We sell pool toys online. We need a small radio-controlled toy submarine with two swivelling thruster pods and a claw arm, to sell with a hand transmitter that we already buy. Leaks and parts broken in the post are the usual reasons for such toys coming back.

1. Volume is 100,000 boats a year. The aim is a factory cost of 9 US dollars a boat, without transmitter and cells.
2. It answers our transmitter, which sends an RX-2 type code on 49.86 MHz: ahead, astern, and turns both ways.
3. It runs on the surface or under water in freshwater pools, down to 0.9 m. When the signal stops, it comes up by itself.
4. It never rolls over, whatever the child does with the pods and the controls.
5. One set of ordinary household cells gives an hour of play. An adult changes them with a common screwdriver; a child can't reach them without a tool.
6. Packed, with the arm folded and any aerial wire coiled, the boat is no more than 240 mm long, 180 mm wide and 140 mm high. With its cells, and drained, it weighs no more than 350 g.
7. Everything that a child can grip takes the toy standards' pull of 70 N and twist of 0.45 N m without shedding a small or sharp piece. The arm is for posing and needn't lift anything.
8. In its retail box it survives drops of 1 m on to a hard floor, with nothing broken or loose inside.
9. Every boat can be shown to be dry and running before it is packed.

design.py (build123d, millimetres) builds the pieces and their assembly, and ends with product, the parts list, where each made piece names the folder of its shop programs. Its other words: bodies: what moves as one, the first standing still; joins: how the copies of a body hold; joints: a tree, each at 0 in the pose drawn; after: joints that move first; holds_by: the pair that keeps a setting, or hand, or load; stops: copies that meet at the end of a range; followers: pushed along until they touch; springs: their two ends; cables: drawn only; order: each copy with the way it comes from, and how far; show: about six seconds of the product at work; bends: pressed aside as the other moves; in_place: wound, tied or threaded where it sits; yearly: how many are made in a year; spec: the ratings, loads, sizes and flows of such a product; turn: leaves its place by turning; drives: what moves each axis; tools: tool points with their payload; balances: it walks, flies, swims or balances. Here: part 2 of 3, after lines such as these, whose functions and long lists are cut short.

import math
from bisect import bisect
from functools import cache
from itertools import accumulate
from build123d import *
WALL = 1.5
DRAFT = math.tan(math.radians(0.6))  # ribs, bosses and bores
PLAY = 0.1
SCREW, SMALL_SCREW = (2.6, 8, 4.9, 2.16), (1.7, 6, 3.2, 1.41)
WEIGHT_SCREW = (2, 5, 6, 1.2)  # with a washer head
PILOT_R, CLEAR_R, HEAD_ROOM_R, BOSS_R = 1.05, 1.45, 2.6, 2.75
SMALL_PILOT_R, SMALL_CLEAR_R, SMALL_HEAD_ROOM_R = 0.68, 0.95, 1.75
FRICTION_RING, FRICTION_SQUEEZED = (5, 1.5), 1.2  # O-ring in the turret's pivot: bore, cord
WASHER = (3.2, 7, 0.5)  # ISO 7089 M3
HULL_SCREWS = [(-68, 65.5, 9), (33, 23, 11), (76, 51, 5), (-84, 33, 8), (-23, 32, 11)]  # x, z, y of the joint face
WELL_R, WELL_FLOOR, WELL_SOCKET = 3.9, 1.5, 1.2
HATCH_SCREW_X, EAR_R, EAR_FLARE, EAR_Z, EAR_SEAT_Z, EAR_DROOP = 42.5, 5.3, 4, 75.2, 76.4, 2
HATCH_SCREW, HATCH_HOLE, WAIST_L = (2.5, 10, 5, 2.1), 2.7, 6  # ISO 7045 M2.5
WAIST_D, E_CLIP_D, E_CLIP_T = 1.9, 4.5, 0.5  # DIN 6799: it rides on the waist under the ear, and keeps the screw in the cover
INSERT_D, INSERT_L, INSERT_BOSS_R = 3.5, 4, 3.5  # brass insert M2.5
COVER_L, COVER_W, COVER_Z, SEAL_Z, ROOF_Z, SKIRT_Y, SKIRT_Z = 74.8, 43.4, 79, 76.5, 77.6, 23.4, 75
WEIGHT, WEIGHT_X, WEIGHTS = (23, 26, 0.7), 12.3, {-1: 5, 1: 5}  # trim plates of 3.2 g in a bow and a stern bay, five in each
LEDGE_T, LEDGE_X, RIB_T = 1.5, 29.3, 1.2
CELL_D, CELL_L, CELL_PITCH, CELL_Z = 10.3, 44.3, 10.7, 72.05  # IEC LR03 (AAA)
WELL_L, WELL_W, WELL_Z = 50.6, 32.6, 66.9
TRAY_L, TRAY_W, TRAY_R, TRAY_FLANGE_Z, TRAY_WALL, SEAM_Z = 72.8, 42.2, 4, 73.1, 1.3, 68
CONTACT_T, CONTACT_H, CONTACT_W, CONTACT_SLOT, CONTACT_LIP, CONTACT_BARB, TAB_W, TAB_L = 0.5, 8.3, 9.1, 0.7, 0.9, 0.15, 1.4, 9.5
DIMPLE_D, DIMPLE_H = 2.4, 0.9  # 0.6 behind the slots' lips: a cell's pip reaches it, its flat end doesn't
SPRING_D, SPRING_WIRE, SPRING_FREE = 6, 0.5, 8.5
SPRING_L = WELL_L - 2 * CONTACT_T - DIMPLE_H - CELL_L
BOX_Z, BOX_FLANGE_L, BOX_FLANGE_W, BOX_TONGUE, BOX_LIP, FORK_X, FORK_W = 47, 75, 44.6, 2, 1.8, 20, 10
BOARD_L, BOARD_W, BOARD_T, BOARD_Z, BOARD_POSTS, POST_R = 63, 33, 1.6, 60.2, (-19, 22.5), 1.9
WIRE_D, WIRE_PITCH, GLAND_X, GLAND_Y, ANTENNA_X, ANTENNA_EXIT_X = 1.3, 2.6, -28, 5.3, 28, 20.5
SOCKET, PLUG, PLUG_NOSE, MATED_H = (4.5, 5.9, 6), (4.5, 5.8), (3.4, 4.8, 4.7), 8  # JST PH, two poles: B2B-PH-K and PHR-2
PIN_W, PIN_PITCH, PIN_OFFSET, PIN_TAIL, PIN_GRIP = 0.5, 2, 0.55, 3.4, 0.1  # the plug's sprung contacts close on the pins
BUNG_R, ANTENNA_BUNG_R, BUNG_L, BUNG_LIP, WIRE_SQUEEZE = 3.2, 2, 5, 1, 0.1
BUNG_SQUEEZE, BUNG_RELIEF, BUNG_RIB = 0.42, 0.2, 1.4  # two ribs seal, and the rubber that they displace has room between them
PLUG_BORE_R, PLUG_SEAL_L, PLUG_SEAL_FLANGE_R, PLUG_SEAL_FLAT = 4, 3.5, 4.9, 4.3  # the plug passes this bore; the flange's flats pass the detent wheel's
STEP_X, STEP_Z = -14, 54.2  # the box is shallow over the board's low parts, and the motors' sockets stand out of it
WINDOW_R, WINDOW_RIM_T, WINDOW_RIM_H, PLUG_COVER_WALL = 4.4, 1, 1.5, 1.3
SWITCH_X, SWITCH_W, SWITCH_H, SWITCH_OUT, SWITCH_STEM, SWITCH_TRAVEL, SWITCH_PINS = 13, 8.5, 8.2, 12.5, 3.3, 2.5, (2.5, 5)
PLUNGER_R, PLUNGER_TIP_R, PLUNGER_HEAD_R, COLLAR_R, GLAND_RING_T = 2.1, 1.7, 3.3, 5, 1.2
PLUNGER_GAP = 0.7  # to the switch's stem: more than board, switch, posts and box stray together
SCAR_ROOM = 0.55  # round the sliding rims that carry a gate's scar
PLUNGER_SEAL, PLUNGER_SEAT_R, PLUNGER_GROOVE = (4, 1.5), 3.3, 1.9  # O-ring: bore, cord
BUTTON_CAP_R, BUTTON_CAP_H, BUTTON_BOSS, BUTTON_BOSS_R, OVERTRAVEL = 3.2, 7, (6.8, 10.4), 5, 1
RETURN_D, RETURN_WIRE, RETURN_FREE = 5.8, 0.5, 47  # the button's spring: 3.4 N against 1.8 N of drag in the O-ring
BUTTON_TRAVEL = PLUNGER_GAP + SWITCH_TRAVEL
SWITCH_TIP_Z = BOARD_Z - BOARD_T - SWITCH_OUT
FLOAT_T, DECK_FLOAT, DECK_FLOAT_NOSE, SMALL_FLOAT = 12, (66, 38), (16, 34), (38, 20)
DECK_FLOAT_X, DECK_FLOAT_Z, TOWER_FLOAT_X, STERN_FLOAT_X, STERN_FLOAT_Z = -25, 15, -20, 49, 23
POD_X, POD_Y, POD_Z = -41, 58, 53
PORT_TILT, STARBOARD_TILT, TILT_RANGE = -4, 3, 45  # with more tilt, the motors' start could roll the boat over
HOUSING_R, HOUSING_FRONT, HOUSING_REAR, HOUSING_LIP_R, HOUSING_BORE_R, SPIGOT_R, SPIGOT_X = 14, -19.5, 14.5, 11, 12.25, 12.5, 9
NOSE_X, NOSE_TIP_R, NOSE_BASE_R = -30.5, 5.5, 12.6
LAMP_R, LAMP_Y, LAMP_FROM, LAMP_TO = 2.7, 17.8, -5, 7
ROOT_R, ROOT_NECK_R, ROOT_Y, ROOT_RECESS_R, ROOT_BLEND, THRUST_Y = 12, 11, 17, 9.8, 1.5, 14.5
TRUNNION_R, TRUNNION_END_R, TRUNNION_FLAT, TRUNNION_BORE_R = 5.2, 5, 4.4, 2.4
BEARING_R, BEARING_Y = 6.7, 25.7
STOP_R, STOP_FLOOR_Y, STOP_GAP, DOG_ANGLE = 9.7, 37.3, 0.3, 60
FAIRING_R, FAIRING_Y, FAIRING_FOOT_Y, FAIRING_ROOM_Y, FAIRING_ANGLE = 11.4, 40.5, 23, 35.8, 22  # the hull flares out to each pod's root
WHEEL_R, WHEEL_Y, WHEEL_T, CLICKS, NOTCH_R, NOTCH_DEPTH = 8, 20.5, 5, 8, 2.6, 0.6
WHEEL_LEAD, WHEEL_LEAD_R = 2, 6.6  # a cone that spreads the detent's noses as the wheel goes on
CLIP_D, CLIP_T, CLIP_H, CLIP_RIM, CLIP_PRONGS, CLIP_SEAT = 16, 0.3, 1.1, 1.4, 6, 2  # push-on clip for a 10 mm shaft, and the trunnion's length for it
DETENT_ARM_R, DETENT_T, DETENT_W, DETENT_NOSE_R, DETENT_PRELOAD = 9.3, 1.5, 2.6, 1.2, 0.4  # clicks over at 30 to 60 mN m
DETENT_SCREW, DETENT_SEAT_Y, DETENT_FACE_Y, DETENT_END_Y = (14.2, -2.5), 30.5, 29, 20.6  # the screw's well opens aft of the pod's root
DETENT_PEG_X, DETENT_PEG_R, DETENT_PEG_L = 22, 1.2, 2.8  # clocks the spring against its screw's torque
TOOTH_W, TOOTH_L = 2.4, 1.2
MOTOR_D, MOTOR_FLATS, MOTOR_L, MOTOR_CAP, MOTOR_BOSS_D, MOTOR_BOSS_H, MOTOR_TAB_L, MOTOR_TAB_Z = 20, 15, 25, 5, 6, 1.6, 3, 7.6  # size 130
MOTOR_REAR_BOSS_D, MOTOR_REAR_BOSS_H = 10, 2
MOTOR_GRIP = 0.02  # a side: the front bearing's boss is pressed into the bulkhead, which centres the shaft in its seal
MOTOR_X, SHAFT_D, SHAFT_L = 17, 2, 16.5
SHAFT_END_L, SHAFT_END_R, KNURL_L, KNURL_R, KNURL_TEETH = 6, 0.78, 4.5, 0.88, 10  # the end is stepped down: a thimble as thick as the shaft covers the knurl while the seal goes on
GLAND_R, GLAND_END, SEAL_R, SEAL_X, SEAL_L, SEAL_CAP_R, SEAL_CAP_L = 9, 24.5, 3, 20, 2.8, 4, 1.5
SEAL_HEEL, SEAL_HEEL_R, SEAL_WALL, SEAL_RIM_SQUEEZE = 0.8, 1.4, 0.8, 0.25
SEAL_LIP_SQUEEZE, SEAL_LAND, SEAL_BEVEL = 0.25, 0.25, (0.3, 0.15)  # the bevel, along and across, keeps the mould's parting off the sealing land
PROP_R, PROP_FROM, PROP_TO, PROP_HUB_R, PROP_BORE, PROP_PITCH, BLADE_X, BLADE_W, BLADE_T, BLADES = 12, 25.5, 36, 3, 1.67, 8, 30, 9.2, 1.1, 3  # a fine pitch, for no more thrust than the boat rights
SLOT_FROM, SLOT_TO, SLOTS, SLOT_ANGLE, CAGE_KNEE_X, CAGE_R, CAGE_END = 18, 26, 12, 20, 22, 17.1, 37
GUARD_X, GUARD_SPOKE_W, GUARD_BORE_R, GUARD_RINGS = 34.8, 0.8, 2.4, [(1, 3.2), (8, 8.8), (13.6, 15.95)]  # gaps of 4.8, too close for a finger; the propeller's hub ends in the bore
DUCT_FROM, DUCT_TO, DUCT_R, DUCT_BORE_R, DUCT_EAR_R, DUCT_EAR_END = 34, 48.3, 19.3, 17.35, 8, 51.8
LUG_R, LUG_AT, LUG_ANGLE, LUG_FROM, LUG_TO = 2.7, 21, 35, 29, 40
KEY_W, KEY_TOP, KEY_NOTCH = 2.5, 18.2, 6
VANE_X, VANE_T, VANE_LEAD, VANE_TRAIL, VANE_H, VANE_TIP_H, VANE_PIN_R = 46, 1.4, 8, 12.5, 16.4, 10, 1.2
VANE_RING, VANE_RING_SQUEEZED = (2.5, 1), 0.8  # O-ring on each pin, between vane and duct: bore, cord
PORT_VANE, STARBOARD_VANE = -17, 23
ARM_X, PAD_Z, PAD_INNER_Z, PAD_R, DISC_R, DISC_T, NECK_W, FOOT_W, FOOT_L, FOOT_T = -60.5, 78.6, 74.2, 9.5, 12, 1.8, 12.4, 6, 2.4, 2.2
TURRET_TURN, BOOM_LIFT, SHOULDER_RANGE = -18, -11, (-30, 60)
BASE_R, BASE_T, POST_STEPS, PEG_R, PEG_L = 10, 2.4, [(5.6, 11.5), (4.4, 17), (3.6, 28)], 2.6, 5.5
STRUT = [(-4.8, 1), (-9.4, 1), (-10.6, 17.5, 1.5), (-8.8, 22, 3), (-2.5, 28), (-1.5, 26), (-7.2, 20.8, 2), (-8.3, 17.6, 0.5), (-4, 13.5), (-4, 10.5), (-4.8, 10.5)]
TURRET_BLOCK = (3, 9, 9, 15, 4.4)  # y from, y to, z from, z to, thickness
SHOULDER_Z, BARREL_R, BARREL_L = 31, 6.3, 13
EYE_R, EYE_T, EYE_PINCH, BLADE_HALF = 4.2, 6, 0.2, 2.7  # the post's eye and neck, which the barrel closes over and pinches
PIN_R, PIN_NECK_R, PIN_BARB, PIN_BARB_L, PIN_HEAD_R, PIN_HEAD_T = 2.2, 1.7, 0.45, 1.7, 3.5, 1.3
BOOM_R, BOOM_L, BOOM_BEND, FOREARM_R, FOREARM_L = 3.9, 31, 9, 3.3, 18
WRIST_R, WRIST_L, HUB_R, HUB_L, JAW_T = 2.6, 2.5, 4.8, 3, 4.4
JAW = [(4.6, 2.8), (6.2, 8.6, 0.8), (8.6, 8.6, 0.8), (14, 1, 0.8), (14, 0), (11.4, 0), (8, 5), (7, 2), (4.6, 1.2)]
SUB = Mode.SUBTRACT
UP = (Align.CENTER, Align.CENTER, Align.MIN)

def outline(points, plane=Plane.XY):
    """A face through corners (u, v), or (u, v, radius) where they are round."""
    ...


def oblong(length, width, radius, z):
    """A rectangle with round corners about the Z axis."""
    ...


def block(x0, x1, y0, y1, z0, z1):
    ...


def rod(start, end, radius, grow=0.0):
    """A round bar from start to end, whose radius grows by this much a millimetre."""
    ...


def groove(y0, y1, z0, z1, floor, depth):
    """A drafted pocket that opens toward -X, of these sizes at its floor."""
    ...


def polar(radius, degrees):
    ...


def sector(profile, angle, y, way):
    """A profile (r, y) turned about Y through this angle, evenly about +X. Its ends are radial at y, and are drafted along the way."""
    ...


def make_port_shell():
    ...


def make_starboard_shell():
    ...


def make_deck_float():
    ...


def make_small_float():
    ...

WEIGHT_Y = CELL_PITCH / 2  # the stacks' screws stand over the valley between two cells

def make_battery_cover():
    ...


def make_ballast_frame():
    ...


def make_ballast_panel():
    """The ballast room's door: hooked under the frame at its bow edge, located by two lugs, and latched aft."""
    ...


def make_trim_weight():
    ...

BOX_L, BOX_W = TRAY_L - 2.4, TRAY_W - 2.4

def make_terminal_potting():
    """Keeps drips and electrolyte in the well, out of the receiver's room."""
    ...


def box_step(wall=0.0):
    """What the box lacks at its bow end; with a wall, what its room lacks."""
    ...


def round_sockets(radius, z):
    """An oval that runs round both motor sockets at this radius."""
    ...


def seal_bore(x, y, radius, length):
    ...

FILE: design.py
def make_dry_box():
    with BuildPart() as part:
        loft([oblong(BOX_L - 0.6, BOX_W - 0.6, TRAY_R, BOX_Z), oblong(BOX_L, BOX_W, TRAY_R, SEAM_Z - WALL)])
        add(box_step(), mode=SUB)
        # a trough of cement between tongue and lip, in which the tray's rim stands
        extrude(oblong(BOX_FLANGE_L, BOX_FLANGE_W, TRAY_R + 1, SEAM_Z - WALL), WALL + BOX_LIP)
        extrude(oblong(TRAY_L, TRAY_W, TRAY_R + PLAY, SEAM_Z), BOX_LIP, taper=-2, mode=SUB)
        extrude(oblong(TRAY_L - 0.4 - 2 * TRAY_WALL, TRAY_W - 0.4 - 2 * TRAY_WALL, TRAY_R - 1, SEAM_Z), BOX_TONGUE, taper=2)
        with BuildPart(mode=SUB):
            loft([oblong(BOX_L - 3.4, BOX_W - 3.4, TRAY_R - 1.5, BOX_Z + WALL), oblong(BOX_L - 2.7, BOX_W - 2.7, TRAY_R - 1.5, SEAM_Z + BOX_TONGUE)])
            add(box_step(WALL), mode=SUB)
        with BuildSketch(Plane.XY.offset(SEAM_Z - WALL)), GridLocations(2 * (FORK_X - FORK_W / 2 - 2 * PLAY) - RIB_T, BOX_FLANGE_W - 3, 2, 2):  # lugs between the shells' forks
            Rectangle(RIB_T, 3)
        extrude(amount=-2)
        # the sockets' window, whose rim locates the plug cover, and the collar of the antenna's seal
        extrude(round_sockets(WINDOW_R + WINDOW_RIM_T, STEP_Z), -WINDOW_RIM_H, taper=1)
        extrude(round_sockets(WINDOW_R, STEP_Z + WALL), -WALL - WINDOW_RIM_H, taper=-0.6, mode=SUB)
        add(rod((ANTENNA_X, 0, BOX_Z + BUNG_L), (ANTENNA_X, 0, BOX_Z + 1), ANTENNA_BUNG_R + RIB_T, DRAFT))
        add(seal_bore(ANTENNA_X, 0, ANTENNA_BUNG_R, BUNG_L), mode=SUB)
        # gland of the switch's plunger
        add(rod((SWITCH_X, 0, COLLAR_Z), (SWITCH_X, 0, BOX_Z), COLLAR_R, DRAFT))
        gland = [(0, COLLAR_Z), (PLUNGER_SEAT_R + 0.3, COLLAR_Z), (PLUNGER_SEAT_R, COLLAR_Z + 0.3), (PLUNGER_SEAT_R, RING_SEAT_Z), (PLUNGER_R + PLAY, RING_SEAT_Z),
                 (PLUNGER_R + PLAY, HEAD_Z), (PLUNGER_HEAD_R + SCAR_ROOM, HEAD_Z), (PLUNGER_HEAD_R + SCAR_ROOM + PLAY, BOX_Z + WALL), (0, BOX_Z + WALL)]
        revolve(outline([(SWITCH_X + r, z) for r, z in gland], Plane.XZ), Axis((SWITCH_X, 0, 0), (0, 0, 1)), mode=SUB)
    return part.part


def make_plug_cover():
    """Cemented over the sockets' window once both plugs are home and the motors have run; its two bores take the plug seals."""
    inner, floor = WINDOW_R + WINDOW_RIM_T + PLAY, BOX_Z + PLUG_SEAL_L
    with BuildPart() as part:
        extrude(round_sockets(inner + PLUG_COVER_WALL, STEP_Z), floor - WALL - STEP_Z, taper=1)
        with BuildSketch(Plane.XY.offset(floor - WALL)), Locations((GLAND_X, 0)):
            Rectangle(2 * PLUG_BORE_R - 2, 2 * GLAND_Y)
            with GridLocations(0, 2 * GLAND_Y, 1, 2):
                Circle(PLUG_BORE_R + WALL)
        extrude(amount=WALL - PLUG_SEAL_L)
        extrude(round_sockets(inner, STEP_Z), floor - STEP_Z, taper=1, mode=SUB)
        chamfer(part.faces().sort_by(Axis.Z)[-1].inner_wires()[0].edges(), 0.3)
        add([seal_bore(GLAND_X, s * GLAND_Y, PLUG_BORE_R, PLUG_SEAL_L) for s in (1, -1)], mode=SUB)
    return part.part


def contact_plan(width, tab):
    """A contact plate standing on its lower edge, with barbs, and a solder tab if it is a terminal."""
    w = width / 2
    side = [(w - 0.4, 0), (w + CONTACT_BARB, 1.2), (w + CONTACT_BARB, 1.8), (w - 0.2, 2.2), (w - 0.2, CONTACT_H, 1)]
    foot = [(-TAB_W / 2, 0), (-TAB_W / 2, -TAB_L, 0.4), (TAB_W / 2, -TAB_L, 0.4), (TAB_W / 2, 0)] if tab else []
    return side + [(-p[0], *p[1:]) for p in side[::-1]] + foot


BRIDGE_PLAN, TERMINAL_PLAN = contact_plan(CONTACT_W + CELL_PITCH, False), contact_plan(CONTACT_W, True)
BRIDGE_DIMPLES, TERMINAL_DIMPLES = [(s * CELL_PITCH / 2, CELL_Z - WELL_Z) for s in (1, -1)], [(0, CELL_Z - WELL_Z)]


def contact(plan, dimples):
    """A dimple meets a cell's pip, or centres a spring."""
    with BuildPart() as part:
        extrude(outline(plan), CONTACT_T)
        for z, mode in ((CONTACT_T, Mode.ADD), (0, SUB)):
            with Locations(*[(x, y, z) for x, y in dimples]):
                Cone(DIMPLE_D / 2 + DIMPLE_H, DIMPLE_D / 2, DIMPLE_H, align=UP, mode=mode)
    return part.part


def make_bridge_contact():
    return contact(BRIDGE_PLAN, BRIDGE_DIMPLES)


def make_terminal_contact():
    return contact(TERMINAL_PLAN, TERMINAL_DIMPLES)


def make_cell_spring():
    with BuildPart() as part:
        Cylinder(SPRING_D / 2, SPRING_L, align=UP)
        Cylinder(SPRING_D / 2 - SPRING_WIRE, SPRING_L, align=UP, mode=SUB)
    return part.part


def make_cell():
    r = CELL_D / 2
    with BuildPart() as part:
        revolve(outline([(0, 0), (r - 0.4, 0), (r, 0.5), (r, CELL_L - 1.7), (r - 0.4, CELL_L - 1.2), (1.85, CELL_L - 1.2), (1.85, CELL_L), (0, CELL_L)], Plane.XZ), Axis.Z)
    return part.part


# The board hangs parts down, so its own y is the boat's -y.
TERMINAL_X = WELL_L / 2 - CONTACT_T / 2
TERMINAL_PADS = {"plus": (TERMINAL_X, CELL_PITCH), "minus": (-TERMINAL_X, -CELL_PITCH)}
MOTOR_PADS = {side: [(GLAND_X + PIN_OFFSET, -s * GLAND_Y + k * PIN_PITCH / 2) for k in (1, -1)] for side, s in (("port", 1), ("starboard", -1))}
SWITCH_PADS = [(SWITCH_X + i * SWITCH_PINS[0], j * SWITCH_PINS[1] / 2) for j in (1, -1) for i in (-1, 0, 1)]
TERMINAL_HOLE, WIRE_HOLE, PIN_HOLE, BOARD_HOLE, BOARD_R = 1.7, 0.9, 0.75, 2, 2


def make_receiver_board():
    with BuildPart() as part:
        extrude(oblong(BOARD_L, BOARD_W, BOARD_R, 0), BOARD_T)
        for places, d in (([(x, 0) for x in BOARD_POSTS], BOARD_HOLE), (list(TERMINAL_PADS.values()), TERMINAL_HOLE),
                          ([*MOTOR_PADS["port"], *MOTOR_PADS["starboard"]], PIN_HOLE), ([(ANTENNA_X, 0), *SWITCH_PADS], WIRE_HOLE)):
            with Locations(*places):
                Hole(d / 2)
    return part.part


def make_motor_socket():
    floor = SOCKET[2] - PLUG_NOSE[2]
    with BuildPart() as part:
        Box(*SOCKET, align=UP)
        with Locations((0, 0, floor)):
            Box(*PLUG_NOSE, align=UP, mode=SUB)
        add(block(0, SOCKET[0], -0.6, 0.6, floor, SOCKET[2]), mode=SUB)  # keyway
        with Locations((PIN_OFFSET, 0, -PIN_TAIL)), GridLocations(0, PIN_PITCH, 1, 2):
            Box(PIN_W, PIN_W, PIN_TAIL + SOCKET[2] - 1, align=UP)
    return part.part


def make_motor_plug():
    floor = SOCKET[2] - PLUG_NOSE[2]
    with BuildPart() as part:
        with Locations((0, 0, floor)):
            Box(*PLUG_NOSE, align=UP)
        chamfer(part.faces().sort_by(Axis.Z)[0].edges(), 0.3)
        with Locations((0, 0, SOCKET[2])):
            Box(*PLUG, MATED_H - SOCKET[2], align=UP)
        add(block(0, PLUG[0] / 2, -0.5, 0.5, floor + 1, SOCKET[2]))  # key
        with Locations((PIN_OFFSET, 0, floor)), GridLocations(0, PIN_PITCH, 1, 2):
            Box(PIN_W, PIN_W - PIN_GRIP, PLUG_NOSE[2], align=UP, mode=SUB)
    return part.part


def make_switch_body():
    with BuildPart() as part:
        Box(SWITCH_W, SWITCH_W, SWITCH_H, align=UP)
        chamfer(part.faces().sort_by(Axis.Z)[-1].edges(), 0.3)
        with Locations((0, 0, SWITCH_H)):
            Box(SWITCH_STEM + 0.2, SWITCH_STEM + 0.2, 3, mode=SUB)
        with Locations((0, 0, SWITCH_H - 0.7 - SWITCH_TRAVEL - 1.2)):
            Box(SWITCH_STEM + 1.2, SWITCH_STEM + 1.2, SWITCH_TRAVEL + 1.2, align=UP, mode=SUB)
        with GridLocations(*SWITCH_PINS, 3, 2), Locations((0, 0, -1.25)):
            Box(0.6, 0.3, 4.5)
    return part.part


def make_switch_stem():
    with BuildPart() as part:
        with Locations((0, 0, SWITCH_H - 1.75)):
            Box(SWITCH_STEM + 1, SWITCH_STEM + 1, 1, align=UP)
            Box(SWITCH_STEM, SWITCH_STEM, SWITCH_OUT - SWITCH_H + 1.75, align=UP)
        chamfer(part.faces().sort_by(Axis.Z)[-1].edges(), 0.3)
    return part.part


HEAD_Z = SWITCH_TIP_Z - PLUNGER_GAP - WALL  # the seat of the plunger's head
RING_SEAT_Z = HEAD_Z - 1.2
COLLAR_Z = RING_SEAT_Z - PLUNGER_GROOVE
CAP_TOP_Z = BUTTON_BOSS[0] - BUTTON_TRAVEL - OVERTRAVEL + BUTTON_CAP_H
RETURN_L = COLLAR_Z - GLAND_RING_T - CAP_TOP_Z


def make_switch_plunger():
    """Guided by the dry box alone, which it leaves through an O-ring; its flat head meets the switch's stem wherever that stands."""
    tip = CAP_TOP_Z - BUTTON_CAP_H + 1.1
    with BuildPart() as part:
        revolve(outline([(0, tip), (PLUNGER_TIP_R - 0.3, tip), (PLUNGER_TIP_R, tip + 0.3), (PLUNGER_TIP_R, CAP_TOP_Z), (PLUNGER_R, HEAD_Z), (PLUNGER_HEAD_R - 0.05, HEAD_Z),
                         (PLUNGER_HEAD_R, HEAD_Z + WALL), (0, HEAD_Z + WALL)], Plane.XZ), Axis.Z)
    return part.part


def make_button_cap():
    bore, floor = PLUNGER_TIP_R + 0.04, 1.1 - BUTTON_CAP_H
    with BuildPart() as part:
        revolve(outline([(0, -BUTTON_CAP_H), (BUTTON_CAP_R - 0.1, 0.2 - BUTTON_CAP_H, 1.2), (BUTTON_CAP_R, 0), (bore + 0.35, 0), (bore + 0.05, -0.3), (bore, floor), (0, floor)], Plane.XZ), Axis.Z)
    return part.part


def make_button_spring():
    with BuildPart() as part:
        Cylinder(RETURN_D / 2, RETURN_L, align=UP)
        Cylinder(RETURN_D / 2 - RETURN_WIRE, RETURN_L, align=UP, mode=SUB)
    return part.part


def make_gland_ring():
    """Keeps the plunger's O-ring in its seat."""
    with BuildPart() as part:
        revolve(outline([(PLUNGER_R + 0.2, 0), (COLLAR_R + 0.05, 0), (COLLAR_R + 0.05, 1.5), (COLLAR_R + 0.35, 1.8), (COLLAR_R + 1.2, 1.8), (COLLAR_R + 1.2, -GLAND_RING_T), (PLUNGER_R + 0.2, -GLAND_RING_T)], Plane.XZ), Axis.Z)
    return part.part


def make_plunger_seal():
    with BuildPart() as part:
        Torus(sum(PLUNGER_SEAL) / 2, PLUNGER_SEAL[1] / 2)
    return part.part


def bung(radius, length, flange, holes, flat=None):
    """A ribbed plug for a bore of this radius, which slides along its leads until its flange stops it."""
    core, crest = radius - BUNG_RELIEF, radius + BUNG_SQUEEZE
    ribs = [point for z in (length - 2 * BUNG_RIB - PLAY, length - BUNG_RIB) for point in ((core, z), (crest, z + 0.4), (crest, z + 0.7), (core, z + BUNG_RIB))]
    with BuildPart() as part:
        revolve(outline([(0, -BUNG_LIP), (flange, -BUNG_LIP), (flange, 0), (core, 0), *ribs, (0, length)], Plane.XZ), Axis.Z)
        if flat:
            add([block(-flange, flange, s * flat, s * (flange + 1), -BUNG_LIP, 0) for s in (1, -1)], mode=SUB)
        with Locations(*holes):
            Hole(WIRE_D / 2 - WIRE_SQUEEZE)
    return part.part


def make_lead_seal():
    return bung(BUNG_R, BUNG_L, BUNG_R + BUNG_LIP, [(0, s * WIRE_PITCH / 2) for s in (1, -1)])


def make_antenna_seal():
    return bung(ANTENNA_BUNG_R, BUNG_L, ANTENNA_BUNG_R + BUNG_LIP, [(0, 0)])


def make_plug_seal():
    """It stands close behind the plug, which can't back out."""
    return bung(PLUG_BORE_R, PLUG_SEAL_L, PLUG_SEAL_FLANGE_R, [(PIN_OFFSET, s * PIN_PITCH / 2) for s in (1, -1)], PLUG_SEAL_FLAT)


# ---------------------------------------------------------------- pods

TRUNNION_END, TRUNNION_SHOULDER = WHEEL_Y - CLIP_SEAT - POD_Y, WHEEL_Y + WHEEL_T - POD_Y
MOTOR_REAR = MOTOR_X - MOTOR_L


def housing_bore():
    with BuildPart() as part:
        lip = HOUSING_FRONT + WALL
        revolve(outline([(HOUSING_FRONT, 0), (HOUSING_FRONT, HOUSING_LIP_R), (lip, HOUSING_LIP_R), (lip, HOUSING_BORE_R - DRAFT * (SPIGOT_X - lip)), (SPIGOT_X, HOUSING_BORE_R),
                         (SPIGOT_X, SPIGOT_R + 0.04), (HOUSING_REAR, SPIGOT_R + 0.1), (HOUSING_REAR, 0)]), Axis.X)
    return part.part


def trunnion_bore():
    with BuildPart() as part:
        step = TRUNNION_END + BUNG_L + 0.3
        revolve(outline([(0, TRUNNION_END), (BUNG_R + 0.3, TRUNNION_END), (BUNG_R + 0.05, TRUNNION_END + 0.5), (BUNG_R, step), (TRUNNION_BORE_R + 0.2, step), (TRUNNION_BORE_R, -HOUSING_LIP_R), (0, -HOUSING_LIP_R)]), Axis.Y)
    return part.part


def lamp_core():
    return rod((LAMP_TO - 2, LAMP_Y, 0), (LAMP_FROM, LAMP_Y, 0), 1.3, DRAFT)


def make_motor_housing():
    with BuildPart() as part:
        # barrel, and the root that is blended into it
        revolve(outline([(HOUSING_FRONT, 0), (HOUSING_FRONT, HOUSING_R, 1.3), (HOUSING_REAR, HOUSING_R), (HOUSING_REAR, 0)]), Axis.X)
        revolve(outline([(0, 0), (ROOT_NECK_R - 0.5, 0), (ROOT_R, -ROOT_Y, 0.4), (0, -ROOT_Y)]), Axis.Y)
        fillet(part.edges().filter_by(GeomType.BSPLINE), ROOT_BLEND)
        # the root is cored round the hull's bearing; in it stand the trunnion and the stop's dog
        with BuildPart(mode=SUB):
            add(rod((0, -7, 0), (0, -ROOT_Y, 0), ROOT_RECESS_R, 0.03))
            add(rod((HOUSING_FRONT, 0, 0), (HOUSING_REAR, 0, 0), HOUSING_R), mode=SUB)
        revolve(outline([(0, -7), (BEARING_R - 0.1, -7), (BEARING_R - 0.2, -THRUST_Y), (TRUNNION_R, -THRUST_Y), (TRUNNION_END_R, TRUNNION_END + 0.3), (TRUNNION_END_R - 0.3, TRUNNION_END), (0, TRUNNION_END)]), Axis.Y)
        for s in (1, -1):
            add(block(-6, 6, TRUNNION_END, TRUNNION_SHOULDER, s * TRUNNION_FLAT, s * 6), mode=SUB)  # flats that key the detent wheel
        tip, inner, skirt = STOP_FLOOR_Y + STOP_GAP - POD_Y, BEARING_R + STOP_GAP, ROOT_RECESS_R + 0.6
        dog = [(inner + 0.05, tip), (STOP_R - 0.05, tip), (STOP_R, -ROOT_Y), (skirt, -ROOT_Y), (skirt, -7), (BEARING_R - 1, -7), (BEARING_R - 1, -THRUST_Y), (inner - 0.03, -THRUST_Y)]
        add(sector(dog, DOG_ANGLE, FAIRING_Y - POD_Y, -1))
        # dummy lamp on the outboard side
        lamp = outline([(LAMP_FROM, LAMP_Y), (LAMP_FROM, LAMP_Y + LAMP_R), (LAMP_TO, LAMP_Y + LAMP_R, 1.2), (LAMP_TO + 0.1, LAMP_Y)])
        revolve(lamp, Axis((0, LAMP_Y, 0), (1, 0, 0)))
        add(block(LAMP_FROM, LAMP_TO - 1.6, HOUSING_R - 1, LAMP_Y, 0.7 - LAMP_R, LAMP_R - 0.7))
        add([housing_bore(), trunnion_bore(), lamp_core()], mode=SUB)
        # a tooth that clocks the cage
        add(block(HOUSING_REAR, HOUSING_REAR + TOOTH_L, SPIGOT_R + 0.15, HOUSING_R - 0.1, -TOOTH_W / 2, TOOTH_W / 2))
    return part.part


def make_nose_cap():
    centre, base = NOSE_X + NOSE_TIP_R, HOUSING_FRONT
    boss = MOTOR_REAR_BOSS_D / 2 + PLAY
    with BuildPart() as part:
        revolve(outline([(NOSE_X, 0), (NOSE_X + 0.4, NOSE_TIP_R - 0.8, 3.6), (centre - 0.8, NOSE_TIP_R + 0.2), (base - 1, NOSE_BASE_R), (base, NOSE_BASE_R), (base, HOUSING_LIP_R - 0.04),
                         (base + 2.4, HOUSING_LIP_R - 0.06), (base + 2.8, HOUSING_LIP_R - 0.4), (base + 2.8, HOUSING_LIP_R - 1.4), (base - 1.2, HOUSING_LIP_R - 1.5), (base - 2.9, boss + 2.4),
                         (base - 2.9, boss + 1.4), (MOTOR_REAR, boss + 1.2), (MOTOR_REAR, boss + 0.3), (MOTOR_REAR - 0.3, boss),  # socket of the motor's rear bearing
                         (MOTOR_REAR - MOTOR_REAR_BOSS_H - 0.4, boss - 0.03), (base - 2, boss - 0.3), (NOSE_X + 2, 3.2, 1.5), (NOSE_X + 1.7, 0)]), Axis.X)
    return part.part


def make_pod_bulkhead():
    """Closes the housing, seats the motor and carries the shaft seal."""
    boss, hub, cap = MOTOR_BOSS_D / 2 - MOTOR_GRIP, SEAL_CAP_R + 1.1, GLAND_END - SEAL_CAP_L
    with BuildPart() as part:
        revolve(outline([(SPIGOT_X, SPIGOT_R - 1.4), (SPIGOT_X, SPIGOT_R), (MOTOR_X + WALL, SPIGOT_R - 0.1, 1), (MOTOR_X + WALL, GLAND_R), (GLAND_END, GLAND_R - 0.4, 1.5), (GLAND_END, SEAL_CAP_R),
                         (cap, SEAL_CAP_R), (cap, SEAL_R + 0.2), (cap - 0.2, SEAL_R), (SEAL_X, SEAL_R), (SEAL_X, SHAFT_D / 2 + 0.3), (SEAL_X - 1.1, SHAFT_D / 2 + 0.3), (SEAL_X - 1.1, boss), (MOTOR_X + 0.3, boss), (MOTOR_X, boss + 0.3),
                         (MOTOR_X, hub - 0.1), (GLAND_END - WALL, hub), (GLAND_END - WALL, GLAND_R - 1.9), (MOTOR_X, GLAND_R - WALL), (MOTOR_X, SPIGOT_R - 1.5)]), Axis.X)
        for sy in (1, -1):  # ribs on the motor's flats
            for z in (3.5, -3.5):
                y0, y1 = sorted((sy * (MOTOR_FLATS / 2 + PLAY), sy * (SPIGOT_R - 1.5)))
                extrude(outline([(y0, z - 0.55), (y1, z - 0.55), (y1, z + 0.55), (y0, z + 0.55)], Plane.YZ.offset(MOTOR_X)), -6, taper=0.6)
    return part.part


def motor_can(x, diameter):
    with BuildSketch(Plane.YZ.offset(x)) as can:
        Circle(diameter / 2)
        Rectangle(MOTOR_FLATS + diameter - MOTOR_D, diameter + 1, mode=Mode.INTERSECT)
    return can.sketch


def make_motor():
    with BuildPart() as part:
        extrude(motor_can(MOTOR_X, MOTOR_D), MOTOR_CAP - MOTOR_L)
        fillet(part.faces().sort_by(Axis.X)[-1].edges(), 0.9)
        extrude(motor_can(MOTOR_REAR, MOTOR_D - 1), MOTOR_CAP)
        add([rod((MOTOR_X, 0, 0), (MOTOR_X + MOTOR_BOSS_H, 0, 0), MOTOR_BOSS_D / 2), rod((MOTOR_REAR, 0, 0), (MOTOR_REAR - MOTOR_REAR_BOSS_H, 0, 0), MOTOR_REAR_BOSS_D / 2)])
        add(rod((MOTOR_X - 2.6, 0, 0), (MOTOR_X + 3, 0, 0), SHAFT_D / 2 + 0.02), mode=SUB)
        for z in (MOTOR_TAB_Z, -MOTOR_TAB_Z):
            add(block(MOTOR_REAR - MOTOR_TAB_L, MOTOR_REAR, -1, 1, z - 0.2, z + 0.2))
    return part.part


def make_motor_shaft():
    end, r = MOTOR_X + SHAFT_L, SHAFT_D / 2
    step = end - SHAFT_END_L
    with BuildPart() as part:
        revolve(outline([(MOTOR_X - 2.5, 0), (MOTOR_X - 2.5, r), (step, r), (step + 0.8, SHAFT_END_R), (end - 0.2, SHAFT_END_R), (end, SHAFT_END_R - 0.2), (end, 0)]), Axis.X)
        knurl = [polar(KNURL_R if k % 2 else SHAFT_END_R - 0.02, 180 * k / KNURL_TEETH) for k in range(2 * KNURL_TEETH)]
        extrude(outline(knurl, Plane.YZ.offset(end - 0.5 - KNURL_L)), KNURL_L)
    return part.part


def make_motor_capacitor():
    x = MOTOR_REAR - 2
    with BuildPart() as part:
        add(rod((x - 1, 9, 0), (x + 1, 9, 0), 2.2))
        for s in (1, -1):
            add([rod((x, 9, s * 1.5), (x, 5, s * MOTOR_TAB_Z), 0.25), rod((x, 5.2, s * MOTOR_TAB_Z), (x, 1, s * MOTOR_TAB_Z), 0.3)])
    return part.part


def make_shaft_seal():
    """A U-cup, open to the water and filled with grease. Its lip is squeezed 0.25 a side, against 0.1 that the rubber strays and 0.08 that the shaft stands off centre.

    It bears on the shaft with 1.2 N: 0.2 mN m of drag, and 1.2 when dry, against 1.6 from the stalled motor on half-used cells.
    """
    heel, end, lip, rim = SEAL_X + SEAL_HEEL, SEAL_X + SEAL_L, SHAFT_D / 2 - SEAL_LIP_SQUEEZE, SEAL_R + SEAL_RIM_SQUEEZE
    land = end - SEAL_BEVEL[0]
    with BuildPart() as part:
        revolve(outline([(SEAL_X, SEAL_HEEL_R), (SEAL_X, SEAL_R - 0.25), (SEAL_X + 0.2, SEAL_R - 0.05), (end - 1.2, SEAL_R - 0.05), (end - 0.5, rim), (end, rim), (end, rim - SEAL_WALL),
                         (heel, SEAL_R - SEAL_WALL + 0.05), (heel, SEAL_R - SEAL_WALL - 0.2), (land - SEAL_LAND, lip + SEAL_WALL + 0.05), (end, lip + SEAL_WALL + 0.05), (end, lip + SEAL_BEVEL[1]),
                         (land, lip), (land - SEAL_LAND, lip), (SEAL_X + 0.3, SEAL_HEEL_R)]), Axis.X)
    return part.part


def make_seal_cap():
    x, r = GLAND_END - SEAL_CAP_L, SEAL_CAP_R - 0.05
    with BuildPart() as part:
        revolve(outline([(x, SHAFT_D / 2 + 0.3), (x, r - 0.3), (x + 0.3, r), (GLAND_END, r), (GLAND_END, SHAFT_D / 2 + 0.3)]), Axis.X)
    return part.part


def blade_sheet(front, back):
    """The twisted sheet that a blade is cut from: from front to back of its middle, or, without front, from well ahead of the hub."""
    sections, y = [], BLADE_W / 2 + 1.5
    for z, radius in ((1.4, 3.5), (7.7, 7.7), (14, 14)):
        rise = y * PROP_PITCH / (2 * math.pi * radius)
        ahead = [BLADE_X + k * rise + front if front is not None else PROP_FROM - 5 for k in (1, -1)]
        sections.append(Wire.make_polygon([(ahead[0], -y, z), (BLADE_X + rise + back, -y, z), (BLADE_X - rise + back, y, z), (ahead[1], y, z)]))
    return Solid.make_loft(sections)


def blade_plan(grow=0.0):
    with BuildPart() as part:
        with BuildSketch(Plane.YZ.offset(PROP_FROM - 4)), Locations((0, (PROP_R + 1.2) / 2)):
            Ellipse(BLADE_W / 2 + grow, (PROP_R - 1.2) / 2 + grow)
        extrude(amount=20)
    return part.part


def make_port_propeller():
    blade = blade_sheet(-BLADE_T / 2, BLADE_T / 2) & blade_plan()
    bore, mouth, floor = PROP_BORE / 2, SHAFT_D / 2 + 0.03, MOTOR_X + SHAFT_L  # it is pressed on until the shaft meets the floor
    with BuildPart() as part:
        revolve(outline([(PROP_FROM, 0), (PROP_FROM, PROP_HUB_R - 0.08), (BLADE_X, PROP_HUB_R), (PROP_TO - 3, PROP_HUB_R - 0.06), (PROP_TO, 1.2, 0.8), (PROP_TO, 0)]), Axis.X)
        add([blade.rotate(Axis.X, 360 * k / BLADES) for k in range(BLADES)])
        revolve(outline([(PROP_FROM, 0), (PROP_FROM, mouth + 0.4), (PROP_FROM + 0.4, mouth), (floor - SHAFT_END_L + 0.1, mouth), (floor - SHAFT_END_L + 0.8, bore), (floor, bore), (floor, 0)]), Axis.X, mode=SUB)
    return part.part


def make_starboard_propeller():
    return mirror(make_port_propeller(), Plane.XZ)


LUGS = [polar(LUG_AT, 90 - LUG_ANGLE + turn) for turn in (0, 180)]  # y, z
CAGE_INSIDE = [(CAGE_END, CAGE_R - 1.08), (GUARD_X, CAGE_R - 1.1), (GUARD_X, CAGE_R - 1.55), (SLOT_TO, CAGE_R - 1.75), (CAGE_KNEE_X + 0.4, CAGE_R - 2.2), (SLOT_FROM, SPIGOT_R + 0.1), (HOUSING_REAR, SPIGOT_R + 0.05)]


def lug(x0, x1, foot, grow):
    """The two screw lugs of cage or duct, each a round boss on a web that reaches down to the radius foot."""
    with BuildPart() as part:
        with BuildSketch(Plane.YZ.offset(x0)), PolarLocations(LUG_AT, 2, 90 - LUG_ANGLE):
            Circle(LUG_R)
            Rectangle(LUG_AT - foot, 2 * LUG_R, align=(Align.MAX, Align.CENTER))
        extrude(amount=x1 - x0, taper=grow)
    return part.part


@cache
def make_port_cage():
    with BuildPart() as part:
        revolve(outline([(HOUSING_REAR, HOUSING_R - 0.05), (SLOT_FROM, HOUSING_R), (CAGE_KNEE_X - 0.5, CAGE_R - 0.7, 6), (DUCT_FROM, CAGE_R + 0.05), (CAGE_END, CAGE_R)] + CAGE_INSIDE), Axis.X)
        slot = outline([polar(r, s * SLOT_ANGLE / 2) for r, s in ((10, 1), (10, -1), (20, -1), (20, 1))], Plane.YZ.offset(SLOT_FROM))
        extrude([slot.rotate(Axis.X, 360 * k / SLOTS) for k in range(SLOTS)], SLOT_TO - SLOT_FROM, taper=0.7, mode=SUB)
        add(block(HOUSING_REAR, HOUSING_REAR + TOOTH_L + PLAY, 10, 16, -TOOTH_W / 2 - PLAY, TOOTH_W / 2 + PLAY), mode=SUB)
        add(lug(DUCT_FROM, LUG_FROM, CAGE_R - 0.8, 0.6))
        for y, z in LUGS:
            add([rod((DUCT_FROM - WALL, y, z), (LUG_FROM - 1, y, z), SMALL_HEAD_ROOM_R, DRAFT), rod((LUG_FROM, y, z), (DUCT_FROM, y, z), SMALL_CLEAR_R)], mode=SUB)
        for s in (1, -1):  # keys that enter the duct's grooves and shut the vane's pins in
            z0, z1 = sorted((s * (CAGE_R - 0.1), s * KEY_TOP))
            key = outline([(-KEY_W / 2, z0), (KEY_W / 2, z0), (KEY_W / 2, z1), (-KEY_W / 2, z1)], Plane.YZ.offset(DUCT_FROM))
            extrude(key, VANE_X - VANE_PIN_R - PLAY - DUCT_FROM, taper=0.5)
    return part.part


def make_starboard_cage():
    return mirror(make_port_cage(), Plane.XZ)


def make_propeller_guard():
    """Keeps a finger off the propeller from astern. Its rim is cemented against a shoulder in the cage's end."""
    w = GUARD_SPOKE_W / 2
    spoke = outline([(-15, -w), (15, -w), (15, w), (-15, w)], Plane.YZ.offset(GUARD_X))
    with BuildPart() as part:
        extrude([spoke.rotate(Axis.X, turn) for turn in (0, 90)], CAGE_END - GUARD_X, taper=0.6)
        for r0, r1 in GUARD_RINGS:
            revolve(outline([(GUARD_X, r0), (GUARD_X, r1), (CAGE_END, r1 - 0.02), (CAGE_END, r0 + 0.02)]), Axis.X)
        add(rod((GUARD_X - 1, 0, 0), (CAGE_END + 1, 0, 0), GUARD_BORE_R, DRAFT), mode=SUB)
    return part.part


def duct_bore():
    """The duct's inside, with the grooves that lead the vane's pins to the ears."""
    with BuildPart() as part:
        add(rod((DUCT_FROM, 0, 0), (DUCT_EAR_END + 1, 0, 0), DUCT_BORE_R, -DRAFT))
        end, w = VANE_X + VANE_PIN_R + PLAY, KEY_W / 2
        extrude(outline([(DUCT_FROM, -w - 0.22), (end, -VANE_PIN_R - PLAY, 1.1), (end, VANE_PIN_R + PLAY, 1.1), (DUCT_FROM, w + 0.22)]), KEY_TOP + 0.05, both=True)
        extrude(outline([(DUCT_FROM, -w - 0.4), (DUCT_FROM + KEY_NOTCH, -w - 0.3, 0.8), (DUCT_FROM + KEY_NOTCH, w + 0.3, 0.8), (DUCT_FROM, w + 0.4)]), DUCT_R + 1, both=True)
    return part.part


@cache
def make_port_duct():
    with BuildPart() as part:
        revolve(outline([(DUCT_FROM, 0), (DUCT_FROM, DUCT_R), (DUCT_TO - 3, DUCT_R - 0.15), (DUCT_EAR_END, DUCT_R - 0.9), (DUCT_EAR_END, 0)]), Axis.X)
        with BuildSketch() as scallop:
            with Locations((DUCT_TO, 0)):
                Rectangle(10, 3 * DUCT_R, align=(Align.MIN, Align.CENTER))
            with Locations((DUCT_EAR_END - DUCT_EAR_R - 0.05, 0)):
                Circle(DUCT_EAR_R, mode=SUB)
            fillet(scallop.vertices().filter_by_position(Axis.Y, -DUCT_EAR_R, DUCT_EAR_R), 3)
        extrude(amount=DUCT_R + 1, both=True, mode=SUB)
        add(lug(DUCT_FROM, LUG_TO - 2, DUCT_R - 1, 0.6))
        for y, z in LUGS:
            revolve(outline([(DUCT_FROM, y), (DUCT_FROM, y + LUG_R - 0.3), (LUG_TO + 0.5, y + LUG_R - 0.4, 1.6), (LUG_TO + 0.5, y)], Plane.XY.offset(z)), Axis((0, y, z), (1, 0, 0)))
            add(rod((DUCT_FROM, y, z), (LUG_TO - 0.9, y, z), SMALL_PILOT_R), mode=SUB)
        add(duct_bore(), mode=SUB)
    return part.part


def make_starboard_duct():
    return mirror(make_port_duct(), Plane.XZ)

def make_vane():
    half, seat = [(-VANE_LEAD, VANE_H), (3.2, VANE_H, 2), (VANE_TRAIL, VANE_TIP_H, 1.2)], VANE_RING[0] / 2 + VANE_RING[1] - 0.15
    with BuildPart() as part:
        extrude(outline(half + [(p[0], -p[1], *p[2:]) for p in half[::-1]], Plane.XZ), VANE_T / 2, both=True)
        for s in (1, -1):  # pivot pins with the seats of their O-rings
            revolve(outline([(0, s * (VANE_H - 4)), (VANE_T / 2 - 0.2, s * (VANE_H - 4)), (seat, s * (VANE_H - 1)), (seat, s * (VANE_H + 0.02)), (VANE_PIN_R, s * (VANE_H + 0.02)),
                             (VANE_PIN_R, s * (KEY_TOP - 0.15), 0.2), (0, s * (KEY_TOP - 0.15))], Plane.XZ), Axis.Z)
    return part.part


def make_detent_wheel():
    with BuildPart() as part:
        revolve(outline([(0, 0), (WHEEL_R, 0), (WHEEL_R, WHEEL_T - WHEEL_LEAD), (WHEEL_LEAD_R, WHEEL_T), (0, WHEEL_T)], Plane.XZ), Axis.Z)
        with BuildSketch():
            with PolarLocations(WHEEL_R - NOTCH_DEPTH + NOTCH_R, CLICKS):
                Circle(NOTCH_R)
        extrude(amount=WHEEL_T, taper=-0.5, mode=SUB)
        with BuildSketch():
            Circle(TRUNNION_END_R + 0.1)
            Rectangle(2 * WHEEL_R, 2 * TRUNNION_FLAT + 0.1, mode=Mode.INTERSECT)
        extrude(amount=WHEEL_T, taper=-0.5, mode=SUB)
        chamfer(part.faces().sort_by(Axis.Z)[-1].inner_wires()[0].edges(), 0.3)
    return part.part


def make_pod_clip():
    """Its prongs bite into the trunnion behind the wheel; a blade prises it off again."""
    r, rim, bore = CLIP_D / 2, CLIP_D / 2 - CLIP_RIM, TRUNNION_END_R - 0.02
    with BuildPart() as part:
        revolve(outline([(r, 0), (rim, 0), (bore, CLIP_T - CLIP_H), (bore, -CLIP_H), (rim, -CLIP_T), (r, -CLIP_T)], Plane.XZ), Axis.Z)
        with PolarLocations(0, CLIP_PRONGS, 90):
            Box(rim, 1.2, 4 * CLIP_H, align=(Align.MIN, Align.CENTER, Align.CENTER), mode=SUB)
    return part.part


def detent_spring(hand):
    """A wishbone whose two noses click into the wheel; its boss and its peg stand in sockets of the hull."""
    boss, nose = (DETENT_SCREW[0], hand * DETENT_SCREW[1]), WHEEL_R - NOTCH_DEPTH + DETENT_NOSE_R - DETENT_PRELOAD
    base, peg = DETENT_END_Y - WHEEL_Y, (DETENT_PEG_X, boss[1])
    with BuildPart() as part:
        with BuildSketch(Plane.XY.offset(base)):
            Circle(DETENT_ARM_R + DETENT_T)
            Circle(DETENT_ARM_R, mode=SUB)
            with Locations((-DETENT_NOSE_R, 0)):
                Rectangle(20, 30, align=(Align.MAX, Align.CENTER), mode=SUB)
            with PolarLocations(nose, 2, 90):
                Circle(DETENT_NOSE_R)
                Rectangle(DETENT_ARM_R + DETENT_T / 2 - nose, 2 * DETENT_NOSE_R, align=(Align.MIN, Align.CENTER))
            with Locations(Rot(0, 0, math.degrees(math.atan2(boss[1], boss[0]))) * Pos(DETENT_ARM_R + 0.3, 0)):
                Rectangle(3.2, 3, align=(Align.MIN, Align.CENTER))
            SlotCenterPoint(((boss[0] + peg[0]) / 2, boss[1]), peg, 2 * DETENT_PEG_R + 1)
        extrude(amount=DETENT_W)
        add(rod((*boss, base), (*boss, DETENT_FACE_Y - WHEEL_Y), BOSS_R, -DRAFT))
        add(rod((*peg, base), (*peg, base + DETENT_W + DETENT_PEG_L), DETENT_PEG_R + 0.03, -DRAFT))
        chamfer(part.edges().filter_by(GeomType.CIRCLE).sort_by_distance((*peg, base + DETENT_W + DETENT_PEG_L))[0], 0.3)
        add(rod((*boss, -5), (*boss, 10), PILOT_R), mode=SUB)
    return part.part


def make_port_detent_spring():
    return detent_spring(-1)


def make_starboard_detent_spring():
    return detent_spring(1)


# ---------------------------------------------------------------- arm

FOOT_Z = PAD_INNER_Z - 2 * PLAY - PAD_Z - DISC_T
ELBOW = polar(BOOM_L, BOOM_BEND)  # y, z in the boom's frame, whose Y runs along the forearm


def disc_windows():
    return [block(-FOOT_W / 2, FOOT_W / 2, s * NECK_W / 2, s * (NECK_W / 2 + FOOT_L), FOOT_Z, 1) for s in (1, -1)]


def make_arm_disc():
    with BuildPart() as part:
        revolve(outline([(0, -DISC_T), (DISC_R, -DISC_T), (DISC_R, 0, 1), (0, 0)], Plane.XZ), Axis.Z)
        # a square neck with two feet, which the shells close on
        extrude(oblong(NECK_W, NECK_W, 4, -DISC_T), FOOT_Z + DISC_T - FOOT_T, taper=0.6)
        add(block(-FOOT_W / 2, FOOT_W / 2, -NECK_W / 2 - FOOT_L, NECK_W / 2 + FOOT_L, FOOT_Z - FOOT_T, FOOT_Z))
        add(block(-FOOT_W / 2, FOOT_W / 2, -NECK_W / 2, NECK_W / 2, FOOT_Z, -DISC_T))
        add(disc_windows(), mode=SUB)
        seat = FRICTION_SQUEEZED - PEG_L
        revolve(outline([(0, 0), (PEG_R + 0.5, 0), (PEG_R + 0.15, -0.4), (PEG_R + 0.1, seat), (4.25, seat), (4.32, -10), (0, -10)], Plane.XZ), Axis.Z, mode=SUB)
    return part.part


def post_core():
    """Cores the upper post from the bow side."""
    return groove(-1, 1, POST_STEPS[0][1] + 1, SHOULDER_Z - BARREL_R - 0.4, 1.2, 8)


def make_turret():
    (r0, z0), (r1, z1), (r2, z2) = POST_STEPS
    shoulder = Plane.XY.offset(SHOULDER_Z)
    with BuildPart() as part:
        revolve(outline([(PILOT_R, -PEG_L), (PEG_R - 0.35, -PEG_L), (PEG_R - 0.05, -PEG_L + 0.4), (PEG_R + 0.1, z0 - 1.6), (r0 - 1.6, z0 - 1.6), (r0 - 1.3, 0), (BASE_R, 0), (BASE_R, BASE_T, 1.2),
                         (r0 + 0.3, BASE_T + 0.5, 0.8), (r0, z0, 0.8), (r1, z0 + 0.4, 0.4), (r1, z1, 0.5), (r2 + 0.2, z1 + 0.6, 0.5), (r2 - 0.2, z2), (0, z2), (0, z0 - 1), (PILOT_R - 0.1, z0 - 1)], Plane.XZ), Axis.Z)
        rib = outline([(-0.45, 0.5), (0.45, 0.5), (0.55, z0 - 1.2), (-0.55, z0 - 1.2)], Plane.YZ.offset(PEG_R - 0.4))  # ribs that tie the peg to the post's wall
        extrude([rib.rotate(Axis.Z, 45 + 90 * k) for k in range(4)], r0 - PEG_R - 0.5)
        extrude(outline(STRUT, Plane.YZ), 1.2, both=True)
        y0, y1, low, high, thick = TURRET_BLOCK
        extrude(outline([(r0 - 1, low), (y1, low, 1), (y1, high, 1.5), (y0, high), (y0, z0), (r0 - 1, z0 - 1)], Plane.YZ), thick / 2, both=True, taper=2)
        with BuildPart(mode=SUB):  # a saddle for the barrel, which leaves the neck standing
            revolve(outline([(-5, 0), (-5, BARREL_R + 0.3), (0, BARREL_R + 0.25), (5, BARREL_R + 0.3), (5, 0)], shoulder), Axis(shoulder.origin, (1, 0, 0)))
            add(block(0.3 - EYE_T / 2, EYE_T / 2 - 0.3, -BLADE_HALF, BLADE_HALF, z1, SHOULDER_Z), mode=SUB)
        half, bore = EYE_T / 2, PIN_R + PLAY
        revolve(outline([(-half, 0), (-half, EYE_R - 0.4), (0.4 - half, EYE_R), (half - 0.4, EYE_R), (half, EYE_R - 0.4), (half, 0)], shoulder), Axis(shoulder.origin, (1, 0, 0)))
        revolve(outline([(-half, 0), (-half, bore + 0.03), (0, bore), (half - 0.3, bore + 0.03), (half, bore + 0.3), (half, 0)], shoulder), Axis(shoulder.origin, (1, 0, 0)), mode=SUB)
        add(post_core(), mode=SUB)
    return part.part


def barrel_pocket():
    """The room in the barrel's underside for the post's eye, and the fan that its neck sweeps."""
    fore, aft = (270 - BOOM_LIFT - end for end in SHOULDER_RANGE)
    r, depth, half = EYE_R + 0.15, 4 * BARREL_R, (EYE_T - EYE_PINCH) / 2

    def flank(way, side, along, out=BLADE_HALF):
        return tuple(a + b for a, b in zip(polar(along, way), polar(out, way + side * 90)))

    post = POST_STEPS[2][0] + 0.15
    fan = [flank(aft, -1, 0), flank(aft, -1, 8), (flank(aft, -1, 8)[0] - 0.3, -depth), (flank(fore, 1, 10, post)[0] + 0.3, -depth), flank(fore, 1, 10, post), flank(fore, 1, 5.4, post), flank(fore, 1, 5.3), flank(fore, 1, 0)]
    with BuildPart() as part:
        with BuildSketch(Plane.YZ):
            Circle(r)
            Rectangle(2 * r, r, align=(Align.CENTER, Align.MAX))
            add(outline(fan))
        extrude(amount=EYE_T, both=True)
        cheeks = [(half - DRAFT * r, r), (half + DRAFT * depth, -depth)]
        extrude(outline(cheeks + [(-x, z) for x, z in cheeks[::-1]], Plane.XZ), depth, both=True, mode=Mode.INTERSECT)
    return part.part


def make_boom():
    """Barrel, boom and claw are one soft moulding, which bends and twists in a child's hand and has nothing to break off."""
    upper, end, (y, z) = Plane.XY.rotated((BOOM_BEND, 0, 0)), BARREL_L / 2, ELBOW
    wrist = y + FOREARM_L
    with BuildPart() as part:
        revolve(outline([(-end, 0), (-end, BARREL_R - 0.1, 1), (0, BARREL_R), (end, BARREL_R - 0.1, 1), (end, 0)]), Axis.X)
        revolve(outline([(0, 4), (BOOM_R, 4), (BOOM_R, BOOM_L, 0.4), (1, BOOM_L + 0.15), (0, BOOM_L + 0.15)], upper), Axis((0, 0, 0), upper.y_dir))
        hub = wrist + WRIST_L
        revolve(outline([(0, y - 1.2), (-FOREARM_R, y - 1.2), (0.2 - FOREARM_R, wrist, 0.3), (-WRIST_R, wrist + 0.2), (-WRIST_R, hub, 0.4), (-HUB_R, hub + 0.3, 0.6), (-HUB_R, hub + HUB_L - 0.3, 0.6),
                         (0, hub + HUB_L + 0.2)], Plane.XY.offset(z)), Axis((0, 0, z), (0, 1, 0)))
        for s in (1, -1):
            extrude(outline([(wrist + p[0], z + s * p[1], *p[2:]) for p in JAW], Plane.YZ), JAW_T / 2, both=True)
        add(barrel_pocket(), mode=SUB)
        head, barb = end - PIN_HEAD_T, PIN_BARB_L - end
        revolve(outline([(end, 0), (end, PIN_HEAD_R + 0.1), (head, PIN_HEAD_R + 0.05), (head, PIN_R), (0, PIN_R), (0, PIN_NECK_R), (barb, PIN_NECK_R), (barb, PIN_R + 0.1), (-end, PIN_R + 0.15), (-end, 0)]), Axis.X, mode=SUB)
    return part.part


def make_shoulder_pin():
    """Its barb snaps through the barrel's fore cheek, and lies sunk where no finger reaches it."""
    end, neck = BARREL_L / 2, 0.3 - EYE_T / 2
    head, barb = end - PIN_HEAD_T, PIN_BARB_L - end
    with BuildPart() as part:
        revolve(outline([(end, 0), (end, PIN_HEAD_R, 0.3), (head, PIN_HEAD_R), (head, PIN_R), (neck + 0.3, PIN_R), (neck, PIN_NECK_R), (barb, PIN_NECK_R), (barb, PIN_NECK_R + PIN_BARB),
                         (barb - 0.3, PIN_NECK_R + PIN_BARB), (-end, PIN_NECK_R - 0.4), (-end, 0)]), Axis.X)
    return part.part


# ---------------------------------------------------------------- standard parts

def pan_screw(shank, head, height):
    """A pan head with a cross recess, on a shank of this profile from its tip up."""
    with BuildPart() as part:
        revolve(outline([*shank, (head / 2, 0), (head / 2, 0.55 * height), (head / 3, height), (0, height)], Plane.XZ), Axis.Z)
        for turn in (0, 90):  # cross recess
            extrude(outline([(-0.28 * head, height), (0, 0.2 * height), (0.28 * head, height)], Plane.XZ.rotated((0, 0, turn))), 0.06 * head, both=True, mode=SUB)
    return part.part


def tapping_screw(d, length, head, height):
    return pan_screw([(0, -length), (0.1 * d, -length), (d / 2, 0.8 * d - length), (d / 2, 0)], head, height)


def make_hatch_screw():
    d, length, head, height = HATCH_SCREW
    return pan_screw([(0, -length), (d / 2 - 0.3, -length), (d / 2, 0.3 - length), (d / 2, -WAIST_L), (WAIST_D / 2, -WAIST_L), (WAIST_D / 2, 0)], head, height)


def make_hatch_clip():
    with BuildPart() as part:
        Cylinder(E_CLIP_D / 2, E_CLIP_T, align=UP)
        Hole(WAIST_D / 2)
        extrude(outline([(0, -0.82), (0.8, -0.82), (E_CLIP_D / 2, -1.2), (E_CLIP_D / 2, 1.2), (0.8, 0.82), (0, 0.82)]), E_CLIP_T, mode=SUB)
    return part.part


def make_hatch_insert():
    with BuildPart() as part:
        with Locations((0, 0, -INSERT_L)):
            Cylinder(INSERT_D / 2, INSERT_L, align=UP)
        Hole(HATCH_SCREW[0] / 2)
    return part.part


def make_screw():
    return tapping_screw(*SCREW)


def make_small_screw():
    return tapping_screw(*SMALL_SCREW)


def make_weight_screw():
    return tapping_screw(*WEIGHT_SCREW)


def make_friction_ring():
    with BuildPart() as part:
        Torus(sum(FRICTION_RING) / 2, FRICTION_RING[1] / 2)
    return part.part


def make_vane_ring():
    with BuildPart() as part:
        Torus(sum(VANE_RING) / 2, VANE_RING[1] / 2)
    return part.part


def make_washer():
    with BuildPart() as part:
        Cylinder(WASHER[1] / 2, WASHER[2], align=UP)
        Hole(WASHER[0] / 2)
    return part.part


# ---------------------------------------------------------------- assembly

def facing(at, way, x=None):
    """A place whose z points this way."""
    return Plane(at, x_dir=x, z_dir=way).location


SIDES = {"Port": 1, "Starboard": -1}
TILT = {1: PORT_TILT, -1: STARBOARD_TILT}
VANE_SET = {1: PORT_VANE, -1: STARBOARD_VANE}
POD = {s: Pos(POD_X, s * POD_Y, POD_Z) * Rot(0, TILT[s], 0) for s in (1, -1)}
HANDLESS = {s: POD[s] * Rot(90 - s * 90, 0, 0) for s in (1, -1)}  # pieces that serve both pods are turned over for starboard
WHEEL = {s: facing((POD_X, s * WHEEL_Y, POD_Z), (0, s, 0), (1, 0, 0)) for s in (1, -1)}
BOARD = Pos(0, 0, BOARD_Z) * Rot(180, 0, 0)
DISC = Pos(ARM_X, 0, PAD_Z + DISC_T)
TURRET = DISC * Rot(0, 0, TURRET_TURN)
SHOULDER = TURRET * Pos(0, 0, SHOULDER_Z)
BOOM = SHOULDER * Rot(BOOM_LIFT, 0, 0)
CLAW_TIP = (0, ELBOW[0] + FOREARM_L + JAW[4][0], ELBOW[1])  # in the boom's frame
SOCKETS = [BOARD * Pos(GLAND_X, -s * GLAND_Y, BOARD_T) for s in (1, -1)]
PLATES = [(s * WEIGHT_X, 0, COVER_Z + k * WEIGHT[2]) for s, count in WEIGHTS.items() for k in range(count)]
CELLS = [(-CELL_PITCH, 1), (0, -1), (CELL_PITCH, 1)]  # y, the way of its plus
CONTACT_FACE = WELL_L / 2 - CONTACT_T

if __name__ == "__main__":
    screw, small_screw, lead_seal, switch = make_screw(), make_small_screw(), make_lead_seal(), BOARD * Pos(SWITCH_X, 0, BOARD_T)
    housing, nose, bulkhead, motor, shaft, capacitor = make_motor_housing(), make_nose_cap(), make_pod_bulkhead(), make_motor(), make_motor_shaft(), make_motor_capacitor()
    shaft_seal, seal_cap, vane, wheel, foam = make_shaft_seal(), make_seal_cap(), make_vane(), make_detent_wheel(), make_small_float()
    plate, hatch_screw, insert, potting, clip = make_trim_weight(), make_hatch_screw(), make_hatch_insert(), make_terminal_potting(), make_pod_clip()
    socket, plug, plug_seal, e_clip = make_motor_socket(), make_motor_plug(), make_plug_seal(), make_hatch_clip()
    weight_screw, guard = make_weight_screw(), make_propeller_guard()
    bridge, terminal, spring, cell, vane_ring = make_bridge_contact(), make_terminal_contact(), make_cell_spring(), make_cell(), make_vane_ring()
    assembly = Compound(children=[
        Location() * make_port_shell(),  # Port shell-1
        Location() * make_starboard_shell(),  # Starboard shell-1
        *[facing((x, y - WELL_FLOOR, z), (0, -1, 0)) * screw for x, z, y in HULL_SCREWS],  # Hull screw
        Pos(DECK_FLOAT_X, 0, DECK_FLOAT_Z) * make_deck_float(),  # Deck float-1
        Pos(TOWER_FLOAT_X, 0, DECK_FLOAT_Z - FLOAT_T) * foam,  # Small float-1
        Pos(STERN_FLOAT_X, 0, STERN_FLOAT_Z) * Rot(0, 0, 90) * foam,  # Small float-2
        Location() * make_battery_cover(),  # Battery cover-1
        Location() * make_ballast_frame(),  # Ballast frame-1
        Location() * make_ballast_panel(),  # Ballast panel-1
        *[Pos(at) * plate for at in PLATES],  # Trim weight
        *[Pos(s * WEIGHT_X, WEIGHT_Y, COVER_Z + count * WEIGHT[2]) * weight_screw for s, count in WEIGHTS.items()],  # Weight screw
        *[Pos(s * HATCH_SCREW_X, 0, EAR_SEAT_Z) * hatch_screw for s in (1, -1)],  # Hatch screw
        *[facing((s * HATCH_SCREW_X, 0, EAR_Z - E_CLIP_T), (0, 0, 1), (-s, 0, 0)) * e_clip for s in (1, -1)],  # Hatch clip
        *[facing((s * HATCH_SCREW_X, 0, EAR_SEAT_Z - HATCH_SCREW[1]), (0, 0, -1)) * insert for s in (1, -1)],  # Hatch insert
